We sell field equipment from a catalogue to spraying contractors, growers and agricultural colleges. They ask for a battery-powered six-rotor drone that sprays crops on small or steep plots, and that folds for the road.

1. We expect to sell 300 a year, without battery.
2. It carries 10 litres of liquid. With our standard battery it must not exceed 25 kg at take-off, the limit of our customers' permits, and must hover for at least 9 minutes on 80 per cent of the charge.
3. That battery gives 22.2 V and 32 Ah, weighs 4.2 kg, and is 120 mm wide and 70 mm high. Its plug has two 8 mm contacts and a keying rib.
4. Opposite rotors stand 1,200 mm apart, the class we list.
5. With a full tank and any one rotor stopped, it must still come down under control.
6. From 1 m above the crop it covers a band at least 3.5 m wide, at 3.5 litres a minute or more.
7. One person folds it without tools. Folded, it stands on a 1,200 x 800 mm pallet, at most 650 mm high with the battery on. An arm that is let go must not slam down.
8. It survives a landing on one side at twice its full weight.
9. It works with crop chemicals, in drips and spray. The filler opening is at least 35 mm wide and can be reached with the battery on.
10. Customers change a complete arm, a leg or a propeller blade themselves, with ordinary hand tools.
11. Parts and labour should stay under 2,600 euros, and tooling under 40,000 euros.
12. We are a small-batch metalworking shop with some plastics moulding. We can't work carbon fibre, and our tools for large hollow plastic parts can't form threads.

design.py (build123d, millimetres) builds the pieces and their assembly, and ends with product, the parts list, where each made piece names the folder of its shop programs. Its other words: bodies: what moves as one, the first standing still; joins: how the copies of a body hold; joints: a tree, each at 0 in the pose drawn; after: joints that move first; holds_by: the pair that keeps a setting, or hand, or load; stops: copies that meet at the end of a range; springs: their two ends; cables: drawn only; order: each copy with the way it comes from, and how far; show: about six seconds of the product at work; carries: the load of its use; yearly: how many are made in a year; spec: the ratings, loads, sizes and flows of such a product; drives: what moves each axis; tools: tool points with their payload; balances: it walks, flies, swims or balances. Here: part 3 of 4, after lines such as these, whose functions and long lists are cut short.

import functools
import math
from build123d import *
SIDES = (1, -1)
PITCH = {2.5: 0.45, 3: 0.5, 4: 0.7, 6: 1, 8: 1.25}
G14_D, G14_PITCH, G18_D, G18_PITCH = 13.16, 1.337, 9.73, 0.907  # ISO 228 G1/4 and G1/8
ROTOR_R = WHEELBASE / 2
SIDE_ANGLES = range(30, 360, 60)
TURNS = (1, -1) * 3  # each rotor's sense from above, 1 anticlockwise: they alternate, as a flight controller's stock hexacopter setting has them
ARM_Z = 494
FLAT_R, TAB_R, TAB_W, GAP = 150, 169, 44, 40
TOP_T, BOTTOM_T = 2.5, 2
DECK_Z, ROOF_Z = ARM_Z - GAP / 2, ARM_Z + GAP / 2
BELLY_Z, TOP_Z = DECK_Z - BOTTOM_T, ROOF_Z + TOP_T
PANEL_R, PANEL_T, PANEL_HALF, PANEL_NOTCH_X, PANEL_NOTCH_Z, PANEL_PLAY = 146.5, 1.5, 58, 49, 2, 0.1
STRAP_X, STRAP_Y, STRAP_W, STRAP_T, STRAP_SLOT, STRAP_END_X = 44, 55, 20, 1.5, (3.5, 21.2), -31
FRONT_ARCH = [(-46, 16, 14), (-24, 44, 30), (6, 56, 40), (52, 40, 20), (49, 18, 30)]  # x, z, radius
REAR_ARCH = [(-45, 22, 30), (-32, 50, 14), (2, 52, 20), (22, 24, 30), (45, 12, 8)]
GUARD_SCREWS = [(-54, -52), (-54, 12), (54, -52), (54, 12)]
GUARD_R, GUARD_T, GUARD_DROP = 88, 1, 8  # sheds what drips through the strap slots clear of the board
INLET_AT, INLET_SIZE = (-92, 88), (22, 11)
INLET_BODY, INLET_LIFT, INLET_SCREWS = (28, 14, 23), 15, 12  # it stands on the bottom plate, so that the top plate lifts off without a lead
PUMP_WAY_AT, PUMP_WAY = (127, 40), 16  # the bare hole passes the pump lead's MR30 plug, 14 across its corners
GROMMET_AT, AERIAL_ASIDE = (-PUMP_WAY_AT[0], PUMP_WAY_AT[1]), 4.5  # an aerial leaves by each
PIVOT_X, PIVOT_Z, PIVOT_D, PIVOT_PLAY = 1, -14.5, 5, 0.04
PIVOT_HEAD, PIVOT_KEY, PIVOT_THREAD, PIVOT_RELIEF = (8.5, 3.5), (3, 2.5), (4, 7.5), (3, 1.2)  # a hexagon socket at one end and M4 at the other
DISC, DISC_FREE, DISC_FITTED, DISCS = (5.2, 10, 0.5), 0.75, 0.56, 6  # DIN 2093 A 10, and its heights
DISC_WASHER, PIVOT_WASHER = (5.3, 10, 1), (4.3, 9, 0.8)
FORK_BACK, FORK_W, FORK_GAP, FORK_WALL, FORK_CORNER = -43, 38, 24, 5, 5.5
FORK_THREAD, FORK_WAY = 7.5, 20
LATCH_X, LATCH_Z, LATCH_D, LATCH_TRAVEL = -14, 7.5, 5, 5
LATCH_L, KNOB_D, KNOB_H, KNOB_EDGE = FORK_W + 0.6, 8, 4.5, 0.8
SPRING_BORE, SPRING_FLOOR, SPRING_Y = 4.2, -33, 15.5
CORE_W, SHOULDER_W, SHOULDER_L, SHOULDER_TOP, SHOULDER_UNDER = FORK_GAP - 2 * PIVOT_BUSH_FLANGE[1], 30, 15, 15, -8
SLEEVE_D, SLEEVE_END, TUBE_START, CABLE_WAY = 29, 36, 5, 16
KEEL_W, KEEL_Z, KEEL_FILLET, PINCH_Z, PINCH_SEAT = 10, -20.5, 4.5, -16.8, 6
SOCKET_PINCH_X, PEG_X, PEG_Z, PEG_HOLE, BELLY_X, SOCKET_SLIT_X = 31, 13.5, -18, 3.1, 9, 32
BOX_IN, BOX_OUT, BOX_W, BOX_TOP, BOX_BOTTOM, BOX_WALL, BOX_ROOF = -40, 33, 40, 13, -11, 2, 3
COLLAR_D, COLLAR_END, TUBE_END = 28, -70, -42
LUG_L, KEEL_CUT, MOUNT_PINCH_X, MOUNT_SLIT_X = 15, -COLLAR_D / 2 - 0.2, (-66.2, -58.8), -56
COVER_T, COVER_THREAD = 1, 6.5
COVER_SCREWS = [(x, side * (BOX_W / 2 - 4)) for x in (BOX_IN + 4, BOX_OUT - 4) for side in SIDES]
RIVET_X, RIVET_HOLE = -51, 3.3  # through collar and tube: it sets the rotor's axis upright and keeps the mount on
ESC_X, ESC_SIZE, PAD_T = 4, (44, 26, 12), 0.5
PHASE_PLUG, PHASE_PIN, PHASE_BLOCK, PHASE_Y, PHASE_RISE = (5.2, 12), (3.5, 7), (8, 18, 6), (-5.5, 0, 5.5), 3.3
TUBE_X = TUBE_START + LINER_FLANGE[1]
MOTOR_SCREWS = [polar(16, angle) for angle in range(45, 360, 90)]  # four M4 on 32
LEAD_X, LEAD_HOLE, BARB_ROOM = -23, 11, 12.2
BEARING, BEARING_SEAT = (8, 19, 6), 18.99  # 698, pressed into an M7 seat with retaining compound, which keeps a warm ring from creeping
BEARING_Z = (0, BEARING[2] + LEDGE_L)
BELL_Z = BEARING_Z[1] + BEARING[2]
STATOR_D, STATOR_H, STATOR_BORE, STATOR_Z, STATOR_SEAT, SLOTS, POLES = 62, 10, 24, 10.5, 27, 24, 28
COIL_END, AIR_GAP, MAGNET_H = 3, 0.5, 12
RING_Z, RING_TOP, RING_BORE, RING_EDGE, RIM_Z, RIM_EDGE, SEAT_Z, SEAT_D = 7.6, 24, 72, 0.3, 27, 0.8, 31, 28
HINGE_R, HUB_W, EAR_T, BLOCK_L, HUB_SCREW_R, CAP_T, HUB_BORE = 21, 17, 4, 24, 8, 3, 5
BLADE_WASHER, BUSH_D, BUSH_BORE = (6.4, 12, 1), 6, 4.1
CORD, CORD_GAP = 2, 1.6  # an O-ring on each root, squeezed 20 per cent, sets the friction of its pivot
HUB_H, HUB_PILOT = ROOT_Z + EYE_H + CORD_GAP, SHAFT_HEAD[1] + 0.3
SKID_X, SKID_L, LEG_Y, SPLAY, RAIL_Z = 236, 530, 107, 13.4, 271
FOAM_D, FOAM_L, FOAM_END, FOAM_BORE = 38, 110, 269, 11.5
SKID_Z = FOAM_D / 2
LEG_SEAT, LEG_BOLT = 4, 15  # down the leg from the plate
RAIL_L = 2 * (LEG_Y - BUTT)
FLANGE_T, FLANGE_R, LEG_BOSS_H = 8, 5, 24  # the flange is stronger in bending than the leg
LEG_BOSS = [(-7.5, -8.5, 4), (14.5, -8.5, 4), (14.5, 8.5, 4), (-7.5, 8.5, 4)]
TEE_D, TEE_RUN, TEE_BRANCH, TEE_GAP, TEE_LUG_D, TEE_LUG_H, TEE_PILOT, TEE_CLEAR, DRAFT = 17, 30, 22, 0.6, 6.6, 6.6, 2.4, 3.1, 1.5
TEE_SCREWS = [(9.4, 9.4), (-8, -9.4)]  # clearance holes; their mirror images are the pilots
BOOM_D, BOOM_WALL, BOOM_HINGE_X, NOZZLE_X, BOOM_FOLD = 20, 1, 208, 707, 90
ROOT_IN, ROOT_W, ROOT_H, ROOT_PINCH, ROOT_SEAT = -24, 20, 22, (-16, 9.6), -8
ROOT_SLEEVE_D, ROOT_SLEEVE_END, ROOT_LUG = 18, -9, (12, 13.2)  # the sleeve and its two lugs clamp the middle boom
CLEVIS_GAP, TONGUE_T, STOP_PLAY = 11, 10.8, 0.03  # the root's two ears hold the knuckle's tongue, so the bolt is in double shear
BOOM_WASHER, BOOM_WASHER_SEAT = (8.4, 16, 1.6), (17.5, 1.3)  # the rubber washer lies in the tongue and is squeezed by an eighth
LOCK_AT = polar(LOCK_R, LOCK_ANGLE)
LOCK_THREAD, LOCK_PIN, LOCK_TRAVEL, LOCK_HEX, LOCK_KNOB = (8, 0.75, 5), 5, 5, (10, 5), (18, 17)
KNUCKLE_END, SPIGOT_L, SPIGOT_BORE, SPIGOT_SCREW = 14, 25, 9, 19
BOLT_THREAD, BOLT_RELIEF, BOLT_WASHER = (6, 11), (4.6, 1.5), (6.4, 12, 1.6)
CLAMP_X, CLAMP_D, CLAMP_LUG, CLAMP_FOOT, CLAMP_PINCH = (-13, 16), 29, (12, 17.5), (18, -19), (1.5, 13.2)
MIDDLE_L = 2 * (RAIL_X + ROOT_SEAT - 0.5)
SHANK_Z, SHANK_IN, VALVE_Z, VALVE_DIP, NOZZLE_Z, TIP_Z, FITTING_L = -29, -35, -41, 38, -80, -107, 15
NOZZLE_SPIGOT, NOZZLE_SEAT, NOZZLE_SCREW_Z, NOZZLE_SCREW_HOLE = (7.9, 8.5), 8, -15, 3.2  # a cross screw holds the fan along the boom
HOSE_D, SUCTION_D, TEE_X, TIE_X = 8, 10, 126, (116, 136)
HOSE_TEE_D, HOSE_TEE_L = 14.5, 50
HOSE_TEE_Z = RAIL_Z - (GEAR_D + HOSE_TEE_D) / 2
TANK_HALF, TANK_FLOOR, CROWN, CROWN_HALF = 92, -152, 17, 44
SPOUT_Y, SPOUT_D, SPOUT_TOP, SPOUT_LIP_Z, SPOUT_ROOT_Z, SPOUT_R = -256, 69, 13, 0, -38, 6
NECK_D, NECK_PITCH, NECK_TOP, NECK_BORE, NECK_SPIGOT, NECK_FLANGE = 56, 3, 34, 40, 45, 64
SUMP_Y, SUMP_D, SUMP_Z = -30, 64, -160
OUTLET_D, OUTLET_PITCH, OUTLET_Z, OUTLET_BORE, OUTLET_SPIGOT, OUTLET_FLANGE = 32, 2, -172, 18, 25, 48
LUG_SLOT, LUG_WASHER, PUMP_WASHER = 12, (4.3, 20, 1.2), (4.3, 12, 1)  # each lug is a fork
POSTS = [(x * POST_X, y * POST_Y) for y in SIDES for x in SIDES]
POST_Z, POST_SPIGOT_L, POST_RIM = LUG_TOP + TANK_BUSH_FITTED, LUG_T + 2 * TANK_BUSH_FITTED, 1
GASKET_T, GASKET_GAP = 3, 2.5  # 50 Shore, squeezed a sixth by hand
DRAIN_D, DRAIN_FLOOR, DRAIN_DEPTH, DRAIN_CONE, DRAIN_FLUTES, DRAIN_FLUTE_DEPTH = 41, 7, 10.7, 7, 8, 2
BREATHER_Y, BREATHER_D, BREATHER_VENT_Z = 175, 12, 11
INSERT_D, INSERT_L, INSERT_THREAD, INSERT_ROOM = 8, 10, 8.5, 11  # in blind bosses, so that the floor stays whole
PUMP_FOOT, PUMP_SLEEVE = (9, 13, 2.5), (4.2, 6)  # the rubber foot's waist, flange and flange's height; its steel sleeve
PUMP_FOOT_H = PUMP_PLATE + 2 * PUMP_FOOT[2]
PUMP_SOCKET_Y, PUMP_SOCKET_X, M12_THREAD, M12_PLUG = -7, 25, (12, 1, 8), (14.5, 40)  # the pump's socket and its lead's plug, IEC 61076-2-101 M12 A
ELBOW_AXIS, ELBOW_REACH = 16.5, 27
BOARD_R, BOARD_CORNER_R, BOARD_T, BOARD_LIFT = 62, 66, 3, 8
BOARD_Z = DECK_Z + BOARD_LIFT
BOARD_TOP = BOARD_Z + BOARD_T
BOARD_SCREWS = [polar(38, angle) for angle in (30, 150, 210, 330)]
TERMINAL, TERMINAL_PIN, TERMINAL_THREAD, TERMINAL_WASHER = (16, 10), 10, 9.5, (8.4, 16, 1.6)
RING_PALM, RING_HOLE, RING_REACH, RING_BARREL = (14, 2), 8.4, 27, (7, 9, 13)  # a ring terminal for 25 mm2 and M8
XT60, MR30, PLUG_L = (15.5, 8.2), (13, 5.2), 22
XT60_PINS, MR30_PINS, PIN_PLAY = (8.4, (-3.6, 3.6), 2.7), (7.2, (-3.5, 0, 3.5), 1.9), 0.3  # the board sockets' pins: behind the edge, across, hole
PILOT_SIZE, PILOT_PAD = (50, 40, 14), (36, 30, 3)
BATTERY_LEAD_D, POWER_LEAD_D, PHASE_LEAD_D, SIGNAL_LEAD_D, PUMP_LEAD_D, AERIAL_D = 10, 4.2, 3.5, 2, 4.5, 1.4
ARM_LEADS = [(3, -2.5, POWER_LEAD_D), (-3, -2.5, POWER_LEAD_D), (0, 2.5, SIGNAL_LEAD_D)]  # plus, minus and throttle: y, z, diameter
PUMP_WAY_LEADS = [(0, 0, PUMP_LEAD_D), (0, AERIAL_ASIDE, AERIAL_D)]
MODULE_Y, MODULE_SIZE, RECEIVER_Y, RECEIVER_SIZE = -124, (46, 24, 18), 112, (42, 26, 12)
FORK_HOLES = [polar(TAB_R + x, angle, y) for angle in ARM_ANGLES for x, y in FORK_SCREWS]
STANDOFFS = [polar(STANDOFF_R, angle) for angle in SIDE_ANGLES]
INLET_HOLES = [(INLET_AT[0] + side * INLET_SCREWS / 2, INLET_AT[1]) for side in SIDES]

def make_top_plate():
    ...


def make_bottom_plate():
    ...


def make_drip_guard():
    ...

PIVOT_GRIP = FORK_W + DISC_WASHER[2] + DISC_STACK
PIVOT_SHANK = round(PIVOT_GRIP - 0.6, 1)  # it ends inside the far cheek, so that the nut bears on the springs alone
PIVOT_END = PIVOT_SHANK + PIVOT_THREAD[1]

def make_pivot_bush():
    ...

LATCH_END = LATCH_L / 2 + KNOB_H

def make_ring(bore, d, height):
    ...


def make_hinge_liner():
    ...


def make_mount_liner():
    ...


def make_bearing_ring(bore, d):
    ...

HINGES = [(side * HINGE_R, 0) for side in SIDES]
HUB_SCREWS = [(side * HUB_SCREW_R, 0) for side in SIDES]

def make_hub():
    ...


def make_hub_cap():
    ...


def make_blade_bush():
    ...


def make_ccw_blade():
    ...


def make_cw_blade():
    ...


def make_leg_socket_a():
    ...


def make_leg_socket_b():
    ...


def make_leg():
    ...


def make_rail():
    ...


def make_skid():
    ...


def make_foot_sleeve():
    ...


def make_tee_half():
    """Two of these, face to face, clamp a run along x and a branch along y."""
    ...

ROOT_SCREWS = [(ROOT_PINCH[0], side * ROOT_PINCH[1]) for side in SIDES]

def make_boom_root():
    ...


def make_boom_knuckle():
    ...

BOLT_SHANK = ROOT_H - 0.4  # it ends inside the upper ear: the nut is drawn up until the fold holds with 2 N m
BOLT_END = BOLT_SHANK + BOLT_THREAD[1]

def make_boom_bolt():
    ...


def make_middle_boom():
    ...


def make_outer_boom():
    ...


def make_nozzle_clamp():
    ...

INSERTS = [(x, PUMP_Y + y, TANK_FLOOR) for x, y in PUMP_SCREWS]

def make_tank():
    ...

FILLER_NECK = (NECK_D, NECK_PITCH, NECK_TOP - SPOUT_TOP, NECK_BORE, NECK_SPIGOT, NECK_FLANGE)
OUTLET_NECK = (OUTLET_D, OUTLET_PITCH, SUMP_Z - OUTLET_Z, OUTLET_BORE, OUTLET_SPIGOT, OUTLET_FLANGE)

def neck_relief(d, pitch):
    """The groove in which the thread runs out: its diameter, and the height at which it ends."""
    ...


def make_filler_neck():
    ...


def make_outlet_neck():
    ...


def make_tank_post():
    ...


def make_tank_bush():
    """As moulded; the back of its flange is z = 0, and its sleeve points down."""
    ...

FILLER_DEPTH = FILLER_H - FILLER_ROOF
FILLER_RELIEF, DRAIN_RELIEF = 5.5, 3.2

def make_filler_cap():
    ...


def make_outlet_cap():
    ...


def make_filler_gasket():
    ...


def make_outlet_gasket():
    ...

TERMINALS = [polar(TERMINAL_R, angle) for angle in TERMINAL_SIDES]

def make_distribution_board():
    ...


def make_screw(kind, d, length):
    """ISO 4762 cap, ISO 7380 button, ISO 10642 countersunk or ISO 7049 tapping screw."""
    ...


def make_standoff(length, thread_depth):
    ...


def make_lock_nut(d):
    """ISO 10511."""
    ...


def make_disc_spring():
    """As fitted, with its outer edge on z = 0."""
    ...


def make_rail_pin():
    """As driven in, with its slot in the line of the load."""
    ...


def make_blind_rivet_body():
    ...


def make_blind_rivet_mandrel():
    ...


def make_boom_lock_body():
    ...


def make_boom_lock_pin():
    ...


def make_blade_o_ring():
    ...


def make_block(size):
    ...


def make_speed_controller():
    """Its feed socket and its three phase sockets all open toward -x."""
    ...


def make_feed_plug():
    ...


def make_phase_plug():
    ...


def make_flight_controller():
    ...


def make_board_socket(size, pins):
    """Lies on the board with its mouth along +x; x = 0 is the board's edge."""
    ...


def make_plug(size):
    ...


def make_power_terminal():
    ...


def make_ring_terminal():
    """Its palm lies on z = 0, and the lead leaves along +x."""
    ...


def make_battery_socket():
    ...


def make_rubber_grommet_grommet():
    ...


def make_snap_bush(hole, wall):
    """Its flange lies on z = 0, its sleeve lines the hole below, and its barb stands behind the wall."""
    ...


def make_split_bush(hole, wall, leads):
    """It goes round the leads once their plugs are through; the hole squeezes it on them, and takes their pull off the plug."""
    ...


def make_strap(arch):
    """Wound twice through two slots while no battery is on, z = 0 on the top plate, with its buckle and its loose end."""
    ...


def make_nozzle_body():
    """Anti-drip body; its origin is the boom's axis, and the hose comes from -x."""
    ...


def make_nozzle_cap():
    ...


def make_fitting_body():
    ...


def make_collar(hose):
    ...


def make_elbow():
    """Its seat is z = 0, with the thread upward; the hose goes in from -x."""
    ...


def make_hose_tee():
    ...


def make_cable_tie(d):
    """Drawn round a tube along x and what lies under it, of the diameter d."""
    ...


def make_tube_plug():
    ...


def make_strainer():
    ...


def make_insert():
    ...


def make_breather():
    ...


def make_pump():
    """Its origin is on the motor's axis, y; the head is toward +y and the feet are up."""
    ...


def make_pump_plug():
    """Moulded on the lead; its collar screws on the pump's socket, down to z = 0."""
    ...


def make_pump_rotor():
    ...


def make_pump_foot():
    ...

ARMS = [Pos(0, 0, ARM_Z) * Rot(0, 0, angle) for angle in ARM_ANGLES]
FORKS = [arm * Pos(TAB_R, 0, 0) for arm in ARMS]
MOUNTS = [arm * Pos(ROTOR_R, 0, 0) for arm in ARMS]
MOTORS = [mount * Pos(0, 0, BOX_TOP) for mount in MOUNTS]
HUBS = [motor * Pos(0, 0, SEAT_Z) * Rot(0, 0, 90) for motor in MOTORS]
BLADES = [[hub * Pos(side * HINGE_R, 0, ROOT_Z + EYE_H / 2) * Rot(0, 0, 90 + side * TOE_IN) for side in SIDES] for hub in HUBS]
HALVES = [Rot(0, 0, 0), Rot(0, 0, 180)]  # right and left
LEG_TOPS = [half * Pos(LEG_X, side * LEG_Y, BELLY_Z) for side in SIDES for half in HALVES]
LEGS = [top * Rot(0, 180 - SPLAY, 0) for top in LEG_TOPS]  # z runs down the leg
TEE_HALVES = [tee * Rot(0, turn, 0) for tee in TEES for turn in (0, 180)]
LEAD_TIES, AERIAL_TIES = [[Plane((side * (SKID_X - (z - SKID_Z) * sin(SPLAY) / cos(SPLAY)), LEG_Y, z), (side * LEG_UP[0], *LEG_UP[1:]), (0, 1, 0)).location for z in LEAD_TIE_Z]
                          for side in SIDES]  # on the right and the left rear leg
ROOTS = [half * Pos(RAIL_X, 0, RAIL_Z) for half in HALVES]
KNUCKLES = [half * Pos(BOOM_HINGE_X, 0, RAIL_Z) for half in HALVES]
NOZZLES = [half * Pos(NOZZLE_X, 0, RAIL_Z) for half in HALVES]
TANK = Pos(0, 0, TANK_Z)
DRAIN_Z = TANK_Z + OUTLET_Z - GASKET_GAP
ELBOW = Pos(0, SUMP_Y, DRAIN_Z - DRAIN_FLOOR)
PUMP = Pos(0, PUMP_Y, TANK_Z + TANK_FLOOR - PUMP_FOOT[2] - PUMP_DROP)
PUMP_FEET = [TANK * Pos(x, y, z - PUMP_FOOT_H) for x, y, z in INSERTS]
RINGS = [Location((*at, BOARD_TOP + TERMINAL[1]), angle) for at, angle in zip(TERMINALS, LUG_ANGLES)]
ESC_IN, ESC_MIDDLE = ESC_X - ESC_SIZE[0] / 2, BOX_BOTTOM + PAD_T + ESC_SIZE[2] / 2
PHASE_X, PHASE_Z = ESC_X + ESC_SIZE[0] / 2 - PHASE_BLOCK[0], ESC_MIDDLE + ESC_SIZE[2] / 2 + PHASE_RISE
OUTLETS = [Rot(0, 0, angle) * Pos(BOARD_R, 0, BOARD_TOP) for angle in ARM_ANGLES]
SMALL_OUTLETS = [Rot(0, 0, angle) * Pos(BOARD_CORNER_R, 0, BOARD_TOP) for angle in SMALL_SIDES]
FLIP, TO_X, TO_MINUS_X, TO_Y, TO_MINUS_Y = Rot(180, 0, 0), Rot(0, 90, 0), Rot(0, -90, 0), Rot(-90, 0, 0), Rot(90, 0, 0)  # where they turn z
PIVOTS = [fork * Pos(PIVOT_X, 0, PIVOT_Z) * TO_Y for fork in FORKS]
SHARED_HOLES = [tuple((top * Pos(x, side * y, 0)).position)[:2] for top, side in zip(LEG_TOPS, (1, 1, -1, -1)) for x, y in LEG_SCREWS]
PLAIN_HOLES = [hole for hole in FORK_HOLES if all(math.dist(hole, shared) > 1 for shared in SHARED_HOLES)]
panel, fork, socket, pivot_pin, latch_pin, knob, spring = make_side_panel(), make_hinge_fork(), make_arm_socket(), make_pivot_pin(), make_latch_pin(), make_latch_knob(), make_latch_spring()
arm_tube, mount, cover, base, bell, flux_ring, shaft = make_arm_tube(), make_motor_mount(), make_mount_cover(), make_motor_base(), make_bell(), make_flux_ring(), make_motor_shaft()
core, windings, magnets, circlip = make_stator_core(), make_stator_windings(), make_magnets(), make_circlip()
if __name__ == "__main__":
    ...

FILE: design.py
    inner_ring, outer_ring = make_bearing_ring(BEARING[0], 11.5), make_bearing_ring(12, BEARING[1])
    hub, hub_cap, bush, ccw_blade, cw_blade, blade_washer = make_hub(), make_hub_cap(), make_blade_bush(), make_ccw_blade(), make_cw_blade(), make_ring(*BLADE_WASHER)
    socket_a, socket_b, leg, rail, skid, sleeve, tee_half = make_leg_socket_a(), make_leg_socket_b(), make_leg(), make_rail(), make_skid(), make_foot_sleeve(), make_tee_half()
    root, knuckle, bolt, outer_boom, clamp, post = make_boom_root(), make_boom_knuckle(), make_boom_bolt(), make_outer_boom(), make_nozzle_clamp(), make_tank_post()
    nozzle, nozzle_cap, fitting, collar, tube_plug, tie, insert = make_nozzle_body(), make_nozzle_cap(), make_fitting_body(), make_collar(HOSE_D), make_tube_plug(), make_cable_tie(HOSE_TEE_D), make_insert()
    esc, pad, feed_plug, phase_plug = make_speed_controller(), make_block((*ESC_SIZE[:2], PAD_T)), make_feed_plug(), make_phase_plug()
    terminal, ring_terminal, terminal_washer, socket_spacer = make_power_terminal(), make_ring_terminal(), make_ring(*TERMINAL_WASHER), make_ring(3.2, 6, INLET_LIFT)
    arm_outlet, arm_plug, small_outlet, small_plug = make_board_socket(XT60, XT60_PINS), make_plug(XT60), make_board_socket(MR30, MR30_PINS), make_plug(MR30)
    standoff, board_standoff, guard_standoff, lock_nut = make_standoff(GAP, 8), make_standoff(BOARD_LIFT, 4), make_standoff(GUARD_DROP, 4), make_lock_nut(3)
    bolt_washer, boom_nut, lock_body, lock_pin, rail_pin = make_ring(*BOLT_WASHER), make_lock_nut(BOLT_THREAD[0]), make_boom_lock_body(), make_boom_lock_pin(), make_rail_pin()
    disc, disc_washer, pivot_washer, pivot_nut, tank_bush = make_disc_spring(), make_ring(*DISC_WASHER), make_ring(*PIVOT_WASHER), make_lock_nut(PIVOT_THREAD[0]), make_tank_bush()
    rivet, mandrel, grommet, pump_foot, pump_sleeve = make_blind_rivet_body(), make_blind_rivet_mandrel(), make_rubber_grommet_grommet(), make_pump_foot(), make_ring(*PUMP_SLEEVE, PUMP_FOOT_H)
    pivot_bush, boom_washer, o_ring, lug_washer, pump_washer = make_pivot_bush(), make_ring(*BOOM_WASHER), make_blade_o_ring(), make_ring(*LUG_WASHER), make_ring(*PUMP_WASHER)
    hinge_liner, mount_liner, lead_tie, aerial_tie = make_hinge_liner(), make_mount_liner(), make_cable_tie(PUMP_LEAD_D), make_cable_tie(AERIAL_D)
    fork_bush, lead_bush = make_split_bush(FORK_WAY, FORK_WALL + 1.6, ARM_LEADS), make_snap_bush(LEAD_HOLE, BOX_ROOF + 0.1)
    screw = functools.cache(make_screw)

    assembly = Compound(children=[
        Pos(0, 0, BELLY_Z) * make_bottom_plate(),  # Bottom plate-1
        Pos(0, 0, ROOF_Z) * make_top_plate(),  # Top plate-1

        *[Rot(0, 0, angle + 90) * Pos(0, PANEL_T / 2 - PANEL_R, ARM_Z) * TO_MINUS_Y * panel for angle in SIDE_ANGLES],  # Side panel
        *[Location((*at, DECK_Z), angle) * standoff for at, angle in zip(STANDOFFS, SIDE_ANGLES)],  # Standoff
        *[Pos(*at, TOP_Z) * screw("cap", 3, 8) for at in STANDOFFS],  # Lid screw
        *[Pos(*at, TOP_Z) * screw("sunk", 3, 8) for at in FORK_HOLES],  # Fork screw
        *[Pos(*at, BELLY_Z) * FLIP * screw("button", 3, 8) for at in PLAIN_HOLES + STANDOFFS],  # Belly screw
        *[Pos(*at, BELLY_Z - FLANGE_T) * FLIP * screw("button", 3, 16) for at in SHARED_HOLES],  # Leg socket screw
        Pos(0, -STRAP_Y, TOP_Z) * make_strap(FRONT_ARCH),  # Front strap-1
        Pos(0, STRAP_Y, TOP_Z) * make_strap(REAR_ARCH),  # Rear strap-1
        Pos(0, 0, ROOF_Z - GUARD_DROP - GUARD_T) * make_drip_guard(),  # Drip guard-1
        *[Pos(*at, ROOF_Z - GUARD_DROP) * guard_standoff for at in GUARD_SCREWS],  # Guard standoff
        *[Pos(*at, TOP_Z) * screw("sunk", 3, 6) for at in GUARD_SCREWS],  # Guard top screw
        *[Pos(*at, ROOF_Z - GUARD_DROP - GUARD_T) * FLIP * screw("button", 3, 5) for at in GUARD_SCREWS],  # Guard screw
        *[at * fork for at in FORKS],  # Hinge fork
        *[at * socket for at in FORKS],  # Arm socket
        *[at * Pos(0, 0, FORK_W / 2 - PIVOT_GRIP) * pivot_pin for at in PIVOTS],  # Pivot pin
        *[at * FLIP * Pos(0, 0, FORK_W / 2 + DISC_WASHER[2] + i * DISC[2]) * disc for at in PIVOTS for i in range(DISCS)],  # Disc spring
        *[at * FLIP * Pos(0, 0, FORK_W / 2) * disc_washer for at in PIVOTS],  # Disc washer
        *[at * Pos(0, 0, FORK_W / 2) * pivot_washer for at in PIVOTS],  # Pivot washer
        *[at * Pos(0, 0, FORK_W / 2 + PIVOT_WASHER[2]) * pivot_nut for at in PIVOTS],  # Pivot nut
        *[at * Pos(PIVOT_X, side * CORE_W / 2, PIVOT_Z) * Rot(-90 * side, 0, 0) * pivot_bush for at in FORKS for side in SIDES],  # Pivot bush
        *[at * Pos(LATCH_X, 0, LATCH_Z) * TO_Y * latch_pin for at in FORKS],  # Latch pin
        *[at * Pos(LATCH_X, side * LATCH_L / 2, LATCH_Z) * Rot(-90 * side, 0, 0) * knob for at in FORKS for side in SIDES],  # Latch knob
        *[at * Pos(SPRING_FLOOR, side * SPRING_Y, LATCH_Z) * TO_X * spring for at in FORKS for side in SIDES],  # Latch spring
        *[at * Pos(TUBE_X, 0, 0) * TO_X * Rot(0, 0, -90) * arm_tube for at in FORKS],  # Arm tube
        *[at * Pos(PEG_X, 0, PEG_Z) * FLIP * screw("button", 3, 8) for at in FORKS],  # Peg screw
        *[at * Pos(x, KEEL_W / 2, PINCH_Z) * TO_Y * screw("cap", 3, 10) for arm in ARMS for at, x in
          [(arm, TAB_R + SOCKET_PINCH_X), *[(arm, ROTOR_R + x) for x in MOUNT_PINCH_X]]],  # Pinch screw
        *[at * Pos(FORK_BACK, 0, 0) * TO_MINUS_X * fork_bush for at in FORKS],  # Fork bush
        *[at * Pos(TUBE_START, 0, 0) * TO_X * hinge_liner for at in FORKS],  # Hinge liner
        *[at * Pos(TUBE_END, 0, 0) * TO_MINUS_X * mount_liner for at in MOUNTS],  # Mount liner
        *[at * mount for at in MOUNTS],  # Motor mount
        *[at * Pos(RIVET_X, COLLAR_D / 2, 0) * TO_Y * rivet for at in MOUNTS],  # Mount rivet
        *[at * Pos(RIVET_X, COLLAR_D / 2, 0) * TO_Y * mandrel for at in MOUNTS],  # Rivet mandrel
        *[at * Pos(LEAD_X, 0, -BOX_ROOF) * FLIP * lead_bush for at in MOTORS],  # Lead bush
        *[at * Pos(0, 0, BOX_BOTTOM - COVER_T) * cover for at in MOUNTS],  # Mount cover
        *[at * Pos(x, y, BOX_BOTTOM - COVER_T) * FLIP * screw("button", 2.5, 6) for at in MOUNTS for x, y in COVER_SCREWS],  # Cover screw
        *[at * Pos(ESC_X, 0, BOX_BOTTOM) * pad for at in MOUNTS],  # Thermal pad
        *[at * Pos(ESC_X, 0, BOX_BOTTOM + PAD_T) * esc for at in MOUNTS],  # Speed controller
        *[at * Pos(ESC_IN, 0, ESC_MIDDLE) * feed_plug for at in MOUNTS],  # Feed plug
        *[at * Pos(PHASE_X, y, PHASE_Z) * TO_X * phase_plug for at in MOUNTS for y in PHASE_Y],  # Phase plug
        *[at * base for at in MOTORS],  # Motor base
        *[at * Pos(x, y, -BOX_ROOF) * FLIP * screw("button", 4, 10) for at in MOTORS for x, y in MOTOR_SCREWS],  # Motor screw
        *[at * Pos(0, 0, z) * outer_ring for at in MOTORS for z in BEARING_Z],  # Bearing outer ring
        *[at * Pos(0, 0, z) * inner_ring for at in MOTORS for z in BEARING_Z],  # Bearing inner ring
        *[at * Pos(0, 0, STATOR_Z) * core for at in MOTORS],  # Stator core
        *[at * Pos(0, 0, STATOR_Z) * windings for at in MOTORS],  # Stator windings
        *[at * Pos(0, 0, BELL_Z - MAGNET_H) * magnets for at in MOTORS],  # Rotor magnets
        *[at * Pos(0, 0, RING_Z) * flux_ring for at in MOTORS],  # Flux ring
        *[at * bell for at in MOTORS],  # Bell
        *[at * shaft for at in MOTORS],  # Motor shaft
        *[at * Pos(0, 0, -0.85) * circlip for at in MOTORS],  # Circlip
        *[at * hub for at in HUBS],  # Hub
        *[at * Pos(0, 0, HUB_H) * hub_cap for at in HUBS],  # Hub cap
        *[at * Pos(x, y, HUB_H) * screw("cap", 3, 20) for at in HUBS for x, y in HUB_SCREWS],  # Hub screw
        *[at * Pos(x, y, HUB_H + CAP_T) * screw("button", 4, 18) for at in HUBS for x, y in HINGES],  # Blade screw
        *[at * Pos(x, y, EAR_T) * bush for at in HUBS for x, y in HINGES],  # Blade bush
        *[at * Pos(x, y, EAR_T) * blade_washer for at in HUBS for x, y in HINGES],  # Blade washer
        *[at * Pos(x, y, HUB_H - CORD_GAP / 2) * o_ring for at in HUBS for x, y in HINGES],  # Blade O-ring
        *[at * ccw_blade for pair, turn in zip(BLADES, TURNS) if turn > 0 for at in pair],  # CCW blade
        *[at * cw_blade for pair, turn in zip(BLADES, TURNS) if turn < 0 for at in pair],  # CW blade
        *[at * socket_a for at in LEG_TOPS[:2]],  # Leg socket A
        *[at * socket_b for at in LEG_TOPS[2:]],  # Leg socket B
        *[at * Pos(0, 0, LEG_SEAT) * leg for at in LEGS],  # Leg
        *[at * Pos(0, side * LEG_BOSS[2][1], LEG_BOLT) * Rot(-90 * side, 0, 0) * screw("button", 3, 22) for at, side in zip(LEGS, (1, 1, -1, -1))],  # Leg screw
        *[at * Pos(0, -side * LEG_BOSS[2][1], LEG_BOLT) * Rot(90 * side, 0, 0) * lock_nut for at, side in zip(LEGS, (1, 1, -1, -1))],  # Leg nut
        *[at * Pos(0, -RAIL_L / 2, 0) * TO_Y * rail for at in ROOTS],  # Rail
        *[half * Pos(SKID_X, -SKID_L / 2, SKID_Z) * TO_Y * skid for half in HALVES],  # Skid
        *[half * Pos(SKID_X, side * FOAM_END, SKID_Z) * Rot(90 * side, 0, 0) * sleeve for half in HALVES for side in SIDES],  # Foot sleeve
        *[at * tee_half for at in TEE_HALVES],  # Tee half
        *[at * Pos(x, y, TEE_LUG_H) * screw("tapping", 2.9, 13) for at in TEE_HALVES for x, y in TEE_SCREWS],  # Tee screw
        Pos(-MIDDLE_L / 2, 0, RAIL_Z) * TO_X * make_middle_boom(),  # Middle boom-1
        *[at * root for at in ROOTS],  # Boom root
        *[at * Pos(x, y, -ROOT_LUG[0] / 2) * FLIP * screw("button", 3, 12) for at in ROOTS for x, y in ROOT_SCREWS],  # Root screw
        *[at * rail_pin for at in ROOTS],  # Rail pin
        *[at * Pos(0, 0, -ROOT_H / 2) * bolt for at in KNUCKLES],  # Boom bolt
        *[at * Pos(0, 0, TONGUE_T / 2 - BOOM_WASHER_SEAT[1]) * boom_washer for at in KNUCKLES],  # Friction washer
        *[at * knuckle for at in KNUCKLES],  # Boom knuckle
        *[at * Pos(0, 0, ROOT_H / 2) * bolt_washer for at in KNUCKLES],  # Boom washer
        *[at * Pos(0, 0, ROOT_H / 2 + BOLT_WASHER[2]) * boom_nut for at in KNUCKLES],  # Boom nut
        *[at * Pos(*LOCK_AT, ROOT_H / 2) * lock_body for at in KNUCKLES],  # Boom lock body
        *[at * Pos(*LOCK_AT, ROOT_H / 2) * lock_pin for at in KNUCKLES],  # Boom lock pin
        *[at * Pos(KNUCKLE_END, 0, 0) * TO_X * outer_boom for at in KNUCKLES],  # Outer boom
        *[at * Pos(SPIGOT_SCREW, side * BOOM_D / 2, 0) * Rot(-90 * side, 0, 0) * screw("button", 3, 6) for at in KNUCKLES for side in SIDES],  # Boom screw
        *[at * clamp for at in NOZZLES],  # Nozzle clamp
        *[at * Pos(CLAMP_PINCH[0], CLAMP_LUG[0] / 2, CLAMP_PINCH[1]) * TO_Y * screw("cap", 3, 12) for at in NOZZLES],  # Clamp screw
        *[at * Pos(CLAMP_X[1], 0, 0) * TO_X * tube_plug for at in NOZZLES],  # Boom plug
        *[at * nozzle for at in NOZZLES],  # Nozzle body
        *[at * Pos(0, CLAMP_FOOT[0] / 2, NOZZLE_SCREW_Z) * TO_Y * screw("cap", 3, 12) for at in NOZZLES],  # Nozzle screw
        *[at * nozzle_cap for at in NOZZLES],  # Nozzle cap
        *[at * Pos(SHANK_IN, 0, SHANK_Z) * TO_MINUS_X * fitting for at in NOZZLES],  # Hose fitting
        *[at * Pos(SHANK_IN - FITTING_L, 0, SHANK_Z) * TO_MINUS_X * collar for at in NOZZLES],  # Fitting collar
        Pos(TEE_X, 0, HOSE_TEE_Z) * make_hose_tee(),  # Hose tee-1
        *[Pos(x, 0, RAIL_Z) * tie for x in TIE_X],  # Cable tie
        *[at * lead_tie for at in LEAD_TIES],  # Lead tie
        *[at * aerial_tie for at in AERIAL_TIES],  # Aerial tie
        TANK * make_tank(),  # Tank-1
        TANK * Pos(0, SPOUT_Y, SPOUT_TOP) * make_filler_neck(),  # Filler neck-1
        TANK * Pos(0, SUMP_Y, SUMP_Z) * FLIP * make_outlet_neck(),  # Outlet neck-1
        *[TANK * Pos(x, y, POST_Z) * post for x, y in POSTS],  # Tank post
        *[Pos(x, y, DECK_Z) * screw("button", 4, 16) for x, y in POSTS],  # Post screw
        *[TANK * at * tank_bush for x, y in POSTS for at in (Pos(x, y, POST_Z), Pos(x, y, POST_Z - POST_SPIGOT_L) * FLIP)],  # Tank bush
        *[TANK * Pos(x, y, POST_Z - POST_SPIGOT_L) * FLIP * lug_washer for x, y in POSTS],  # Tank washer
        *[TANK * Pos(x, y, POST_Z - POST_SPIGOT_L - LUG_WASHER[2]) * FLIP * screw("button", 4, 8) for x, y in POSTS],  # Tank screw
        TANK * Pos(0, SPOUT_Y, NECK_TOP + GASKET_GAP - FILLER_DEPTH) * make_filler_cap(),  # Filler cap-1
        TANK * Pos(0, SPOUT_Y, NECK_TOP + GASKET_GAP - GASKET_T) * make_filler_gasket(),  # Filler gasket-1
        TANK * Pos(0, BREATHER_Y, CROWN) * make_breather(),  # Breather-1
        Pos(0, SUMP_Y, DRAIN_Z + DRAIN_DEPTH) * FLIP * make_outlet_cap(),  # Outlet cap-1
        Pos(0, SUMP_Y, DRAIN_Z) * make_outlet_gasket(),  # Outlet gasket-1
        Pos(0, SUMP_Y, DRAIN_Z) * make_strainer(),  # Strainer-1
        ELBOW * make_elbow(),  # Outlet elbow-1
        ELBOW * Pos(4 - ELBOW_REACH, 0, -ELBOW_AXIS) * TO_MINUS_X * make_collar(SUCTION_D),  # Elbow collar-1
        *[TANK * Pos(at) * insert for at in INSERTS],  # Tank insert
        PUMP * make_pump(),  # Pump-1
        PUMP * make_pump_rotor(),  # Pump rotor-1
        PUMP * Pos(PUMP_SOCKET_X, PUMP_SOCKET_Y, 0) * TO_X * make_pump_plug(),  # Pump plug-1
        *[at * pump_foot for at in PUMP_FEET],  # Pump foot
        *[at * pump_sleeve for at in PUMP_FEET],  # Pump foot sleeve
        *[at * FLIP * pump_washer for at in PUMP_FEET],  # Pump washer
        *[at * Pos(0, 0, -PUMP_WASHER[2]) * FLIP * screw("button", 4, 16) for at in PUMP_FEET],  # Pump screw
        Pos(0, 0, BOARD_Z) * make_distribution_board(),  # Distribution board-1
        *[Pos(*at, DECK_Z) * board_standoff for at in BOARD_SCREWS],  # Board standoff
        *[Pos(*at, BELLY_Z) * FLIP * screw("button", 3, 5) for at in BOARD_SCREWS],  # Board standoff screw
        *[Pos(*at, BOARD_TOP) * screw("button", 3, 6) for at in BOARD_SCREWS],  # Board screw
        *[at * arm_outlet for at in OUTLETS],  # Arm outlet
        *[at * arm_plug for at in OUTLETS],  # Arm plug
        *[at * small_outlet for at in SMALL_OUTLETS],  # Small outlet
        *[at * small_plug for at in SMALL_OUTLETS],  # Small plug
        *[Pos(*at, BOARD_TOP) * terminal for at in TERMINALS],  # Power terminal
        *[at * ring_terminal for at in RINGS],  # Ring terminal
        *[at * Pos(0, 0, RING_PALM[1]) * terminal_washer for at in RINGS],  # Terminal washer
        *[at * Pos(0, 0, RING_PALM[1] + TERMINAL_WASHER[2]) * screw("button", 8, 12) for at in RINGS],  # Terminal screw
        Pos(0, 0, BOARD_TOP) * make_block(PILOT_PAD),  # Damping pad-1
        Pos(0, 0, BOARD_TOP + PILOT_PAD[2]) * make_flight_controller(),  # Flight controller-1
        Pos(0, MODULE_Y, DECK_Z) * make_block(MODULE_SIZE),  # Power module-1
        Pos(0, RECEIVER_Y, DECK_Z) * make_block(RECEIVER_SIZE),  # Receiver-1
        Pos(*INLET_AT, DECK_Z + INLET_LIFT) * make_battery_socket(),  # Battery socket-1
        *[Pos(*at, DECK_Z) * socket_spacer for at in INLET_HOLES],  # Socket spacer
        *[Pos(*at, BELLY_Z) * FLIP * screw("button", 3, 22) for at in INLET_HOLES],  # Socket screw
        Pos(*GROMMET_AT, DECK_Z) * grommet,  # Grommet-1
        Pos(*PUMP_WAY_AT, DECK_Z) * make_split_bush(PUMP_WAY, BOTTOM_T + 0.1, PUMP_WAY_LEADS),  # Pump lead bush-1
    ])


# What the product is made of, how it moves and how it goes together

ARM_NUMBERS, BOOMS = range(1, 7), {1: "right", 2: "left"}
ORIGIN = Location()
X, Y, Z, BACK, FRONT, UNDER = (1, 0, 0), (0, 1, 0), (0, 0, 1), (-1, 0, 0), (0, -1, 0), (0, 0, -1)
CARBON, ANODISED, BLACK, TANK_WHITE = "#1b1c20 plastic", "#17181d anodised", "#16161a plastic", "#e6e8ee plastic"


def point(place, x=0, y=0, z=0):
    return [round(v, 3) for v in (place * Pos(x, y, z)).position]


def way(place, direction):
    return [round(v, 6) for v in (place * Pos(*direction)).position - place.position]


def copies(name, number=1, each=1):
    """The copies of a piece that belong to unit number, where each unit has so many."""
    return [f"{name}-{(number - 1) * each + i + 1}" for i in range(each)]


def unit(number, counts):
    return [copy for name, each in counts.items() for copy in copies(name, number, each)]


def blades(k):
    turn = TURNS[k - 1]
    return copies("CCW blade" if turn > 0 else "CW blade", TURNS[:k].count(turn), 2)


def thread(male, d, start, end, pitch=None):
    return {"male": male, "d": d, "pitch": pitch or PITCH[d], "from": list(start), "to": list(end)}


def made(name, material, finish, **more):
    return name, {"folder": name.lower().replace(" ", "_"), "material": material, "finish": finish, **more}


def bought(name, sold_as, finish=None, material=None, grams=None, **more):
    return name, {key: value for key, value in {"bought": sold_as, "finish": finish, "material": material, "grams": grams, **more}.items() if value}


def put(names, direction=None, travel=0, place=ORIGIN, **more):
    step = {"put": [names] if isinstance(names, str) else names, **more}
    return {**step, "from": way(place, direction), "travel": travel} if direction else step


def group(name, *steps):
    return {"group": name, "steps": list(steps)}


def cable(d, finish, *runs):
    """Each run is a body, a place and points there; at each point the cable heads from the one before to the next."""
    stops = [(body, Vector(point(place, *at))) for body, place, points in runs for at in points]
    heads = [(stops[min(i + 1, len(stops) - 1)][1] - stops[max(i - 1, 0)][1]).normalized() for i in range(len(stops))]
    return {"d": d, "finish": finish, "through": [[body, [round(v, 2) for v in at], [round(v, 4) for v in head]] for (body, at), head in zip(stops, heads)]}


LAMINATE = "phenolic laminate"
NYLON = "PA6-GF30"
ALLOY, HARD_ALLOY, HARD_STAINLESS = "aluminium 6061-T6", "aluminium 7075-T6", "stainless steel 420"
TUBES = ("Arm tube", "Leg", "Rail", "Skid", "Middle boom", "Outer boom")
STATOR = "wound outrunner stator 6210, 24 slots, 320 rpm/V, 22.2 V 60 A"
PUMP_UNIT = "diaphragm pump on sleeved rubber feet, with brushless motor and controller, push-in ports and a three-pole M12 socket, 18 to 26 V 60 W, 3.5 bar, 5 l/min"
NOZZLE_UNIT = "anti-drip spray nozzle with flat-fan tip 110-05, G1/8 inlet, brass spigot with M3 cross thread"  # opens at 0.3 bar, gives 2 l/min at 3 bar
LOCK_UNIT, RIVET_UNIT = "mini index plunger M8x0.75, thread 5 long, pin 5, travel 5, no rest position", "black blind rivet 3.2 x 6, dome, aluminium, set in a grip of 3.25"
FITTING_UNIT, ELBOW_UNIT = "brass push-in connector, G1/8 with sealing ring to 8 mm hose", "swivelling push-in elbow connector, G1/4 with sealing ring to 10 mm hose"
# Every thread in metal goes in with medium thread locker, but for the lock nuts. It has no join of its own
SCREWS = {"Lid screw": "ISO4762 M3x8", "Fork screw": "ISO10642 M3x8", "Belly screw": "ISO7380 M3x8", "Leg socket screw": "ISO7380 M3x16", "Peg screw": "ISO7380 M3x8",
          "Pinch screw": "ISO4762 M3x10", "Cover screw": "ISO7380 M2.5x6", "Motor screw": "ISO7380 M4x10", "Hub screw": "ISO4762 M3x20", "Blade screw": "ISO7380 M4x18",
          "Leg screw": "ISO7380 M3x22", "Leg nut": "ISO10511 M3", "Tee screw": "TAPPING 2.9x13", "Root screw": "ISO7380 M3x12", "Boom nut": "ISO7040 M6", "Boom washer": "ISO7089 M6",
          "Boom screw": "ISO7380 M3x6", "Clamp screw": "ISO4762 M3x12", "Nozzle screw": "ISO4762 M3x12", "Post screw": "ISO7380 M4x16", "Tank screw": "ISO7380 M4x8",
          "Pump screw": "ISO7380 M4x16", "Board standoff screw": "ISO7380 M3x5", "Board screw": "ISO7380 M3x6", "Guard screw": "ISO7380 M3x5", "Guard top screw": "ISO10642 M3x6", "Socket screw": "ISO7380 M3x22",
          "Terminal screw": "ISO7380 M8x12", "Terminal washer": "ISO7089 M8", "Pivot nut": "ISO10511 M4", "Pivot washer": "ISO7089 M4", "Disc washer": "ISO7089 M5"}
PIECES = dict([
    *[made(name, LAMINATE, CARBON) for name in ("Bottom plate", "Top plate", "Side panel")],
    *[made(name, HARD_ALLOY, ANODISED) for name in TUBES],
    *[made(name, ALLOY, ANODISED) for name in ("Hinge fork", "Arm socket", "Motor mount", "Bell", "Leg socket A", "Leg socket B", "Boom root", "Boom knuckle", "Nozzle clamp")],
    *[made(name, HARD_ALLOY, ANODISED) for name in ("Hub", "Hub cap")],
    *[made(name, NYLON, "#242424 plastic") for name in ("CCW blade", "CW blade", "Tee half")],
    made("Pivot pin", HARD_STAINLESS, "stainless steel", threads=[thread(True, PIVOT_THREAD[0], (0, 0, PIVOT_SHANK + PIVOT_RELIEF[1]), (0, 0, PIVOT_END))]),
    made("Motor shaft", HARD_STAINLESS, "stainless steel"),
    made("Blade bush", "stainless steel 303", "stainless steel"),
    *[made(name, "acetal (POM)", BLACK) for name in ("Hinge liner", "Mount liner")],
    made("Motor base", ALLOY, "aluminium"),
    made("Pivot bush", "phosphor bronze", "bronze"),
    *[made(name, "rubber FKM", "black rubber") for name in ("Filler gasket", "Outlet gasket")],
    made("Latch pin", HARD_STAINLESS, "stainless steel", threads=[thread(True, 3, (0, 0, side * (LATCH_L / 2 + 1)), (0, 0, side * LATCH_END)) for side in SIDES]),
    made("Latch knob", ALLOY, ANODISED, threads=[thread(False, 3, (0, 0, 0), (0, 0, KNOB_H))]),
    made("Latch spring", "stainless steel 304", "stainless steel"),
    made("Mount cover", "aluminium 5052-H32", ANODISED),
    made("Flux ring", "mild steel S235", "#101014 paint"),
    made("Foot sleeve", "foam", "#23262d rubber"),
    made("Boom bolt", HARD_ALLOY, ANODISED, threads=[thread(True, BOLT_THREAD[0], (0, 0, BOLT_SHANK + BOLT_RELIEF[1]), (0, 0, BOLT_END))]),
    made("Tank bush", "silicone", "#eceef2 rubber"),  # 60 Shore
    made("Tank", "HDPE", TANK_WHITE),
    *[made(name, "HDPE", TANK_WHITE, threads=[thread(True, d, (0, 0, neck_relief(d, pitch)[1]), (0, 0, length), pitch)])
      for name, (d, pitch, length, *_) in (("Filler neck", FILLER_NECK), ("Outlet neck", OUTLET_NECK))],
    made("Tank post", ALLOY, "#a3202a anodised"),
    made("Filler cap", "PP", "#eceef2 plastic", threads=[thread(False, NECK_D, (0, 0, 0), (0, 0, FILLER_DEPTH - FILLER_RELIEF), NECK_PITCH)]),
    made("Outlet cap", "acetal (POM)", BLACK, threads=[thread(False, OUTLET_D, (0, 0, 0), (0, 0, DRAIN_DEPTH - DRAIN_RELIEF), OUTLET_PITCH)]),
    made("Distribution board", "FR4", "green plastic"),
    made("Drip guard", "PP", "#eceef2 plastic"),
    *[bought(name, size, "blackened steel", "stainless steel A2") for name, size in SCREWS.items()],
    bought("Disc spring", f"disc spring DIN 2093 A, 10 x 5.2 x 0.5, {DISC_FREE} high when free, 325 N, stainless", "stainless steel", "stainless steel", 0.22, flexible=True),
    bought("Rail pin", "slotted spring pin ISO 8752 3 x 20, heavy duty, stainless", "stainless steel", "stainless steel", 0.66, flexible=True),
    bought("Mount rivet", RIVET_UNIT, ANODISED, "aluminium AlMg3.5", 0.16, set=True),
    bought("Rivet mandrel", RIVET_UNIT, "zinc steel", "mild steel", 0.18),
    bought("Boom lock body", LOCK_UNIT, "blackened steel", "zinc steel", 3.8, threads=[thread(True, LOCK_THREAD[0], (0, 0, -1), (0, 0, -LOCK_THREAD[2]), LOCK_THREAD[1])]),
    bought("Boom lock pin", LOCK_UNIT, BLACK, "steel pin, blackened, with a pa6 knob", 6),
    bought("Socket spacer", "aluminium round spacer M3 x 15, plain, outside 6", "aluminium", "aluminium", 0.82),
    bought("Blade O-ring", "ORING 6x2"),
    *[bought(f"Bearing {ring} ring", "BEARING 698") for ring in ("outer", "inner")],
    bought("Standoff", "hexagon standoff M3 x 40, female-female, 5.5 across flats, brass", "brass", "brass", 8.16,
           threads=[thread(False, 3, (0, 0, 0), (0, 0, 8)), thread(False, 3, (0, 0, GAP), (0, 0, GAP - 8))]),
    *[bought(name, f"hexagon standoff M3 x {length}, female-female, 5.5 across flats, brass", "brass", "brass", 1.41,
             threads=[thread(False, 3, (0, 0, 0), (0, 0, 4)), thread(False, 3, (0, 0, length), (0, 0, 4))]) for name, length in (("Board standoff", BOARD_LIFT), ("Guard standoff", GUARD_DROP))],
    *[bought(f"{which} strap", "hook-and-loop battery strap with buckle, 20 x 520", "#1a1b22 fabric", "fabric", 14, flexible=True)
      for which in ("Front", "Rear")],  # let out, it goes round a pack of 120 x 70 and laps 130
    bought("Thermal pad", "thermal pad 44 x 26 x 0.5, adhesive", "grey rubber", "silicone", 1.3),
    bought("Speed controller", "brushless speed controller, potted, with feed and phase sockets and a settable current limit, 22.2 V 80 A", BLACK, "plastic", 48),

    bought("Feed plug", "MT60 round three-pole cable plug, keyed, 60 A", "yellow plastic", "nylon", 3.5),
    bought("Phase plug", "sleeved bullet plug 3.5 mm, gold plated, 60 A", BLACK, "brass", 1),
    bought("Stator core", STATOR, "steel", "steel", 105),
    bought("Stator windings", STATOR, "copper", "copper", 50),
    bought("Rotor magnets", "rotor magnet set for outrunner 6210, 28 poles, N45SH", "nickel", "neodymium", 45),
    bought("Circlip", "shaft circlip DIN 471 8 x 0.8, groove 7.6 x 0.9", "stainless steel", "stainless steel", 0.235, flexible=True),
    bought("Blade washer", "plastic washer M6, 6.4 x 12 x 1, thin, nylon", BLACK, "nylon", 0.09),
    bought("Friction washer", "rubber washer M8, 8.4 x 16 x 1.6, EPDM, 70 Shore", "black rubber", "rubber EPDM", 0.27),
    bought("Tank washer", "large or penny washer M4, 20 x 1.2, stainless", "blackened steel", "stainless steel A2", 2.84),
    bought("Pump washer", "large or penny washer ISO7093 M4, 12 x 1, stainless", "blackened steel", "stainless steel A2", 0.78),
    bought("Boom plug", "tube end plug or cap, plug for tube dia. 20 x 1-2", BLACK, "LDPE", 1.5),
    bought("Nozzle body", NOZZLE_UNIT, BLACK, "PP", 34, threads=[thread(False, 3, *[(0, side * NOZZLE_SPIGOT[0] / 2, NOZZLE_SCREW_Z) for side in SIDES]),
                                                               thread(False, G18_D, (SHANK_IN, 0, SHANK_Z), (SHANK_IN + 8, 0, SHANK_Z), G18_PITCH)]),
    bought("Nozzle cap", NOZZLE_UNIT, "#1f9d63 plastic", "acetal (POM)", 8),
    bought("Hose fitting", FITTING_UNIT, "brass", "brass", 12, threads=[thread(True, G18_D, (0, 0, 0), (0, 0, -6), G18_PITCH)]),
    bought("Fitting collar", FITTING_UNIT, "#1f4fd0 plastic", "acetal (POM)", 0.5),
    bought("Outlet elbow", ELBOW_UNIT, BLACK, "PBT", 23, threads=[thread(True, G14_D, (0, 0, 0), (0, 0, DRAIN_FLOOR - 0.5), G14_PITCH)]),
    bought("Elbow collar", ELBOW_UNIT, "#1f4fd0 plastic", "acetal (POM)", 0.7),
    bought("Hose tee", "push-in union tee for 8 mm hose", BLACK, "PBT", 14),
    *[bought(name, "cable tie 2.5 x 100, nylon, 80 N", BLACK, "nylon", 0.3, flexible=True) for name in ("Cable tie", "Lead tie", "Aerial tie")],
    bought("Breather", "snap-in float vent with sealing lip for a 12 mm hole: open to air both ways, shuts against liquid", "#eceef2 plastic", "PP", 3),
    bought("Strainer", "tank outlet strainer, 50 mesh", "#eceef2 plastic", "PP", 1.5),
    bought("Tank insert", "closed-end heat-set insert M4 for an 8 mm hole, 10 long, knurled brass", "brass", "brass", 3.3, threads=[thread(False, 4, (0, 0, 0), (0, 0, INSERT_THREAD))]),
    bought("Pump", PUMP_UNIT, BLACK, "plastic", 290, threads=[thread(True, M12_THREAD[0], *[(PUMP_SOCKET_X + x, PUMP_SOCKET_Y, 0) for x in (0, M12_THREAD[2])], M12_THREAD[1])]),
    bought("Pump plug", "moulded circular cable plug M12 A, 3 contacts, straight, sealed, 4 A", BLACK, "plastic", 12,
           threads=[thread(False, M12_THREAD[0], (0, 0, 0), (0, 0, M12_THREAD[2] + 2), M12_THREAD[1])]),
    bought("Pump rotor", PUMP_UNIT, "steel", "steel", 100),
    bought("Pump foot", PUMP_UNIT, "black rubber", "rubber EPDM", 0.8),
    bought("Pump foot sleeve", PUMP_UNIT, "stainless steel", "stainless steel", 1),
    bought("Arm outlet", "XT60PW board socket, keyed, 60 A", "yellow plastic", "nylon", 5),
    bought("Arm plug", "XT60 cable plug, keyed, 60 A", "yellow plastic", "nylon", 4),
    bought("Small outlet", "MR30PW three-pole board socket, keyed, 15 A", "yellow plastic", "nylon", 2),
    bought("Small plug", "MR30 three-pole cable plug, keyed, 15 A", "yellow plastic", "nylon", 1.5),
    bought("Power terminal", "solder-in screw terminal M8, round 16 x 10, tinned copper, 400 A", "tin", "copper", 16,
           threads=[thread(False, 8, (0, 0, TERMINAL[1]), (0, 0, TERMINAL[1] - TERMINAL_THREAD))]),
    bought("Ring terminal", "bare ring terminal 25 mm2, M8", "tin", "copper, tinned", 6.6),
    bought("Damping pad", "damping pad 36 x 30 x 3, adhesive foam", "grey rubber", "foam", 1),
    bought("Flight controller", "flight controller with gyros, accelerometers and barometer, 5 V 2 W", "#30343a plastic", "plastic", 55),
    bought("Power module", "power module with voltage monitor, 22.2 V to 5 V 3 A", "#30343a plastic", "plastic", 32),
    bought("Receiver", "radio receiver 2.4 GHz with two aerials, 5 V", "#30343a plastic", "plastic", 12),
    bought("Battery socket", "anti-spark battery panel socket, keyed, 8 mm contacts, 180 A, 360 A peak", "#e8891c plastic", "nylon", 24,
           threads=[thread(False, 3, (side * INLET_SCREWS / 2, 0, 0), (side * INLET_SCREWS / 2, 0, 6)) for side in SIDES]),
    bought("Fork bush", "split snap-in strain relief bush for a 20 mm hole, three leads", BLACK, "TPE", 2),
    bought("Pump lead bush", "split snap-in strain relief bush for a 16 mm hole, two leads", BLACK, "TPE", 0.6),
    bought("Lead bush", "nylon snap-in cable bush for an 11 mm hole", BLACK, "nylon", 0.3),
    bought("Grommet", "rubber grommet for a 12 mm hole, 12 x 8, 2 mm panel", "black rubber", "rubber", 0.95, flexible=True),
])

ARM_PIECES = {"Arm socket": 1, "Arm tube": 1, "Peg screw": 1, "Pinch screw": 3, "Motor mount": 1, "Mount cover": 1, "Cover screw": 4, "Thermal pad": 1, "Speed controller": 1,
              "Motor base": 1, "Motor screw": 4, "Bearing outer ring": 2, "Stator core": 1, "Stator windings": 1, "Hinge liner": 1, "Mount liner": 1, "Lead bush": 1,
              "Pivot bush": 2, "Mount rivet": 1, "Rivet mandrel": 1, "Feed plug": 1, "Phase plug": 3}
ROTOR_PIECES = {"Bell": 1, "Motor shaft": 1, "Flux ring": 1, "Rotor magnets": 1, "Circlip": 1, "Bearing inner ring": 2, "Hub": 1, "Hub cap": 1, "Hub screw": 2, "Blade screw": 2,
                "Blade bush": 2, "Blade washer": 2, "Blade O-ring": 2}
BOOM_PIECES = {"Boom knuckle": 1, "Outer boom": 1, "Boom screw": 2, "Nozzle clamp": 1, "Clamp screw": 1, "Boom plug": 1, "Nozzle body": 1, "Nozzle cap": 1, "Hose fitting": 1,
               "Fitting collar": 1, "Nozzle screw": 1}
BLADE_NAMES = [(k, f"blade {k}{letter}", side, copy) for k in ARM_NUMBERS for letter, side, copy in zip("ab", SIDES, blades(k))]
TEE_TUBES = [*[(f"Leg-{i + 1}", f"Skid-{i % 2 + 1}") for i in range(4)], *[(f"Leg-{i + 1}", f"Rail-{i % 2 + 1}") for i in range(4)]]
LEG_SOCKETS = copies("Leg socket A", each=2) + copies("Leg socket B", each=2)


def arm_joins(k):
    pairs = [("Arm tube", "Arm socket", "clamp"), ("Arm tube", "Motor mount", "clamp"), ("Motor shaft", "Bell", "press"), ("Fork bush", "Hinge fork", "snap"), ("Lead bush", "Motor mount", "snap"),
             ("Stator core", "Motor base", "glue"), ("Rotor magnets", "Flux ring", "glue"), ("Flux ring", "Bell", "glue"),
             ("Thermal pad", "Speed controller", "glue"), ("Thermal pad", "Mount cover", "glue"), ("Mount rivet", "Motor mount", "stake"), ("Mount rivet", "Arm tube", "stake"),
             ("Arm outlet", "Arm plug", "press"), ("Feed plug", "Speed controller", "press")]
    return [*[[f"{a}-{k}", f"{b}-{k}", how] for a, b, how in pairs], [f"Arm outlet-{k}", "Distribution board-1", "solder"],
            *[[plug, f"Speed controller-{k}", "press"] for plug in copies("Phase plug", k, 3)],
            *[[bush, f"Arm socket-{k}", "press"] for bush in copies("Pivot bush", k, 2)],
            *[[ring, f"Motor base-{k}", "press"] for ring in copies("Bearing outer ring", k, 2)]]


def arm_steps(k):
    """One arm is built aside, from its motor inward to its fork. Its lead is threaded from the socket, and all four plugs go into the controller outside the mount."""
    arm, one = ARMS[k - 1], lambda name: f"{name}-{k}"
    lower, upper = zip(copies("Bearing outer ring", k, 2), copies("Bearing inner ring", k, 2))
    pinch, knobs, bushes = copies("Pinch screw", k, 3), copies("Latch knob", k, 2), copies("Pivot bush", k, 2)
    return [
        group(f"bell {k}", put(one("Bell")), put(one("Motor shaft"), Z, 40), put(one("Flux ring"), UNDER, 30), put(one("Rotor magnets"), UNDER, 30)),
        group(f"motor {k}", put(one("Motor base")), put(list(upper), Z, 10), put(list(lower), UNDER, 10),
              put([one("Stator core"), one("Stator windings")], Z, 20), put(f"@bell {k}", Z, 40), put(one("Circlip"), UNDER, 5)),
        group(f"socket {k}", put(one("Arm socket")), put(one("Hinge liner"), X, 50, arm), put(bushes[0], Y, 12, arm), put(bushes[1], FRONT, 12, arm)),
        group(f"controller {k}", put(one("Speed controller")), put([one("Feed plug"), *copies("Phase plug", k, 3)], BACK, 8, arm), put(one("Thermal pad"), UNDER, 5)),
        group(f"pod {k}", put(one("Motor mount")), put(one("Lead bush"), UNDER, 30), put(f"@motor {k}", Z, 10), put(copies("Motor screw", k, 4), UNDER, 35),
              put(one("Mount liner"), BACK, 36, arm), put(one("Arm tube"), BACK, 35, arm), put([one("Mount rivet"), one("Rivet mandrel")], Y, 10, arm), put(pinch[1:], Y, 25, arm),
              put(f"@socket {k}", BACK, 40, arm), put(one("Peg screw"), UNDER, 12), put(pinch[0], Y, 25, arm),
              put(f"@controller {k}", UNDER, 25), put(one("Mount cover"), UNDER, 15), put(copies("Cover screw", k, 4), UNDER, 10)),
        group(f"pivot {k}", put(one("Pivot pin")), *[put(disc, Y, 50, arm) for disc in copies("Disc spring", k, DISCS)[::-1]], put(one("Disc washer"), Y, 50, arm)),
        group(f"arm {k}", put(one("Hinge fork")), put(copies("Latch spring", k, 2), X, 40, arm), put(one("Latch pin"), Y, 50, arm),
              put(knobs[0], Y, 8, arm), put(knobs[1], FRONT, 8, arm),
              put(f"@pod {k}", X, 30, arm), put(f"@pivot {k}", FRONT, 50, arm), put(one("Pivot washer"), Y, 10, arm), put(one("Pivot nut"), Y, 10, arm),
              put(one("Fork bush"), BACK, 10, arm)),
        put(f"@arm {k}", Z, 45)]


def propeller_steps(k):
    return [put(f"Hub-{k}", Z, 10), put(copies("Hub screw", k, 2), Z, 20), put(copies("Blade bush", k, 2), Z, 10), put(copies("Blade washer", k, 2), Z, 10), put(blades(k), Z, 30),
            put(copies("Blade O-ring", k, 2), Z, 10), put(f"Hub cap-{k}", Z, 10), put(copies("Blade screw", k, 2), Z, 18)]


def tee_steps(number):
    halves = list(zip(copies("Tee half", number, 2), TEE_HALVES[2 * number - 2:]))
    return [*[put(copy, Z, 12, at) for copy, at in halves], *[put(copies("Tee screw", 2 * number - 1 + i, 2), Z, 16, at) for i, (_, at) in enumerate(halves)]]


def boom_steps(k):
    """One end of the spray bar is built aside, from its nozzle to its root."""
    half, one, screws = HALVES[k - 1], lambda name: f"{name}-{k}", copies("Boom screw", k, 2)
    return [
        group(f"nozzle {k}", put(one("Nozzle clamp")), put([one("Nozzle body"), one("Nozzle cap")], UNDER, 10), put(one("Nozzle screw"), Y, 20, half),
              put([one("Hose fitting"), one("Fitting collar")], BACK, 10, half)),
        group(f"boom {k}", put(one("Boom knuckle")), put(one("Outer boom"), X, 30, half), put(screws[0], Y, 8, half), put(screws[1], FRONT, 8, half), put(f"@nozzle {k}", X, 30, half),
              put(one("Clamp screw"), Y, 22, half), put(one("Boom plug"), X, 14, half), put(one("Friction washer"), Z, 5)),
        group(f"root {k}", put(one("Boom root")), put(f"@boom {k}", X, 40, half), put(one("Boom bolt"), UNDER, 36), put(one("Boom washer"), Z, 12), put(one("Boom nut"), Z, 12),
              put([one("Boom lock body"), one("Boom lock pin")], Z, 12))]


# Leads
PLUG_END, PLUG_Z, FORK_IN = BOARD_R + PLUG_L, BOARD_TOP + XT60[1] / 2 - ARM_Z, TAB_R + FORK_BACK
SMALL_END, SMALL_Z, PILOT_Z = BOARD_CORNER_R + PLUG_L, BOARD_TOP + MR30[1] / 2, BOARD_TOP + PILOT_PAD[2] + PILOT_SIZE[2] / 2
PILOT_X, PILOT_Y = PILOT_SIZE[0] / 2 + 4, PILOT_SIZE[1] / 2 + 4
RED, BLACK_LEAD, WHITE, HOSE = "red rubber", "black rubber", "white plastic", "#dfe4f4 plastic"
HOSE_Z = RAIL_Z + SHANK_Z
SLACK_R, SLACK_PITCH, SLACK_STEPS = 4.5, 54, 24  # the leads lie in waves in the tube, with the 22 mm that a fold draws out
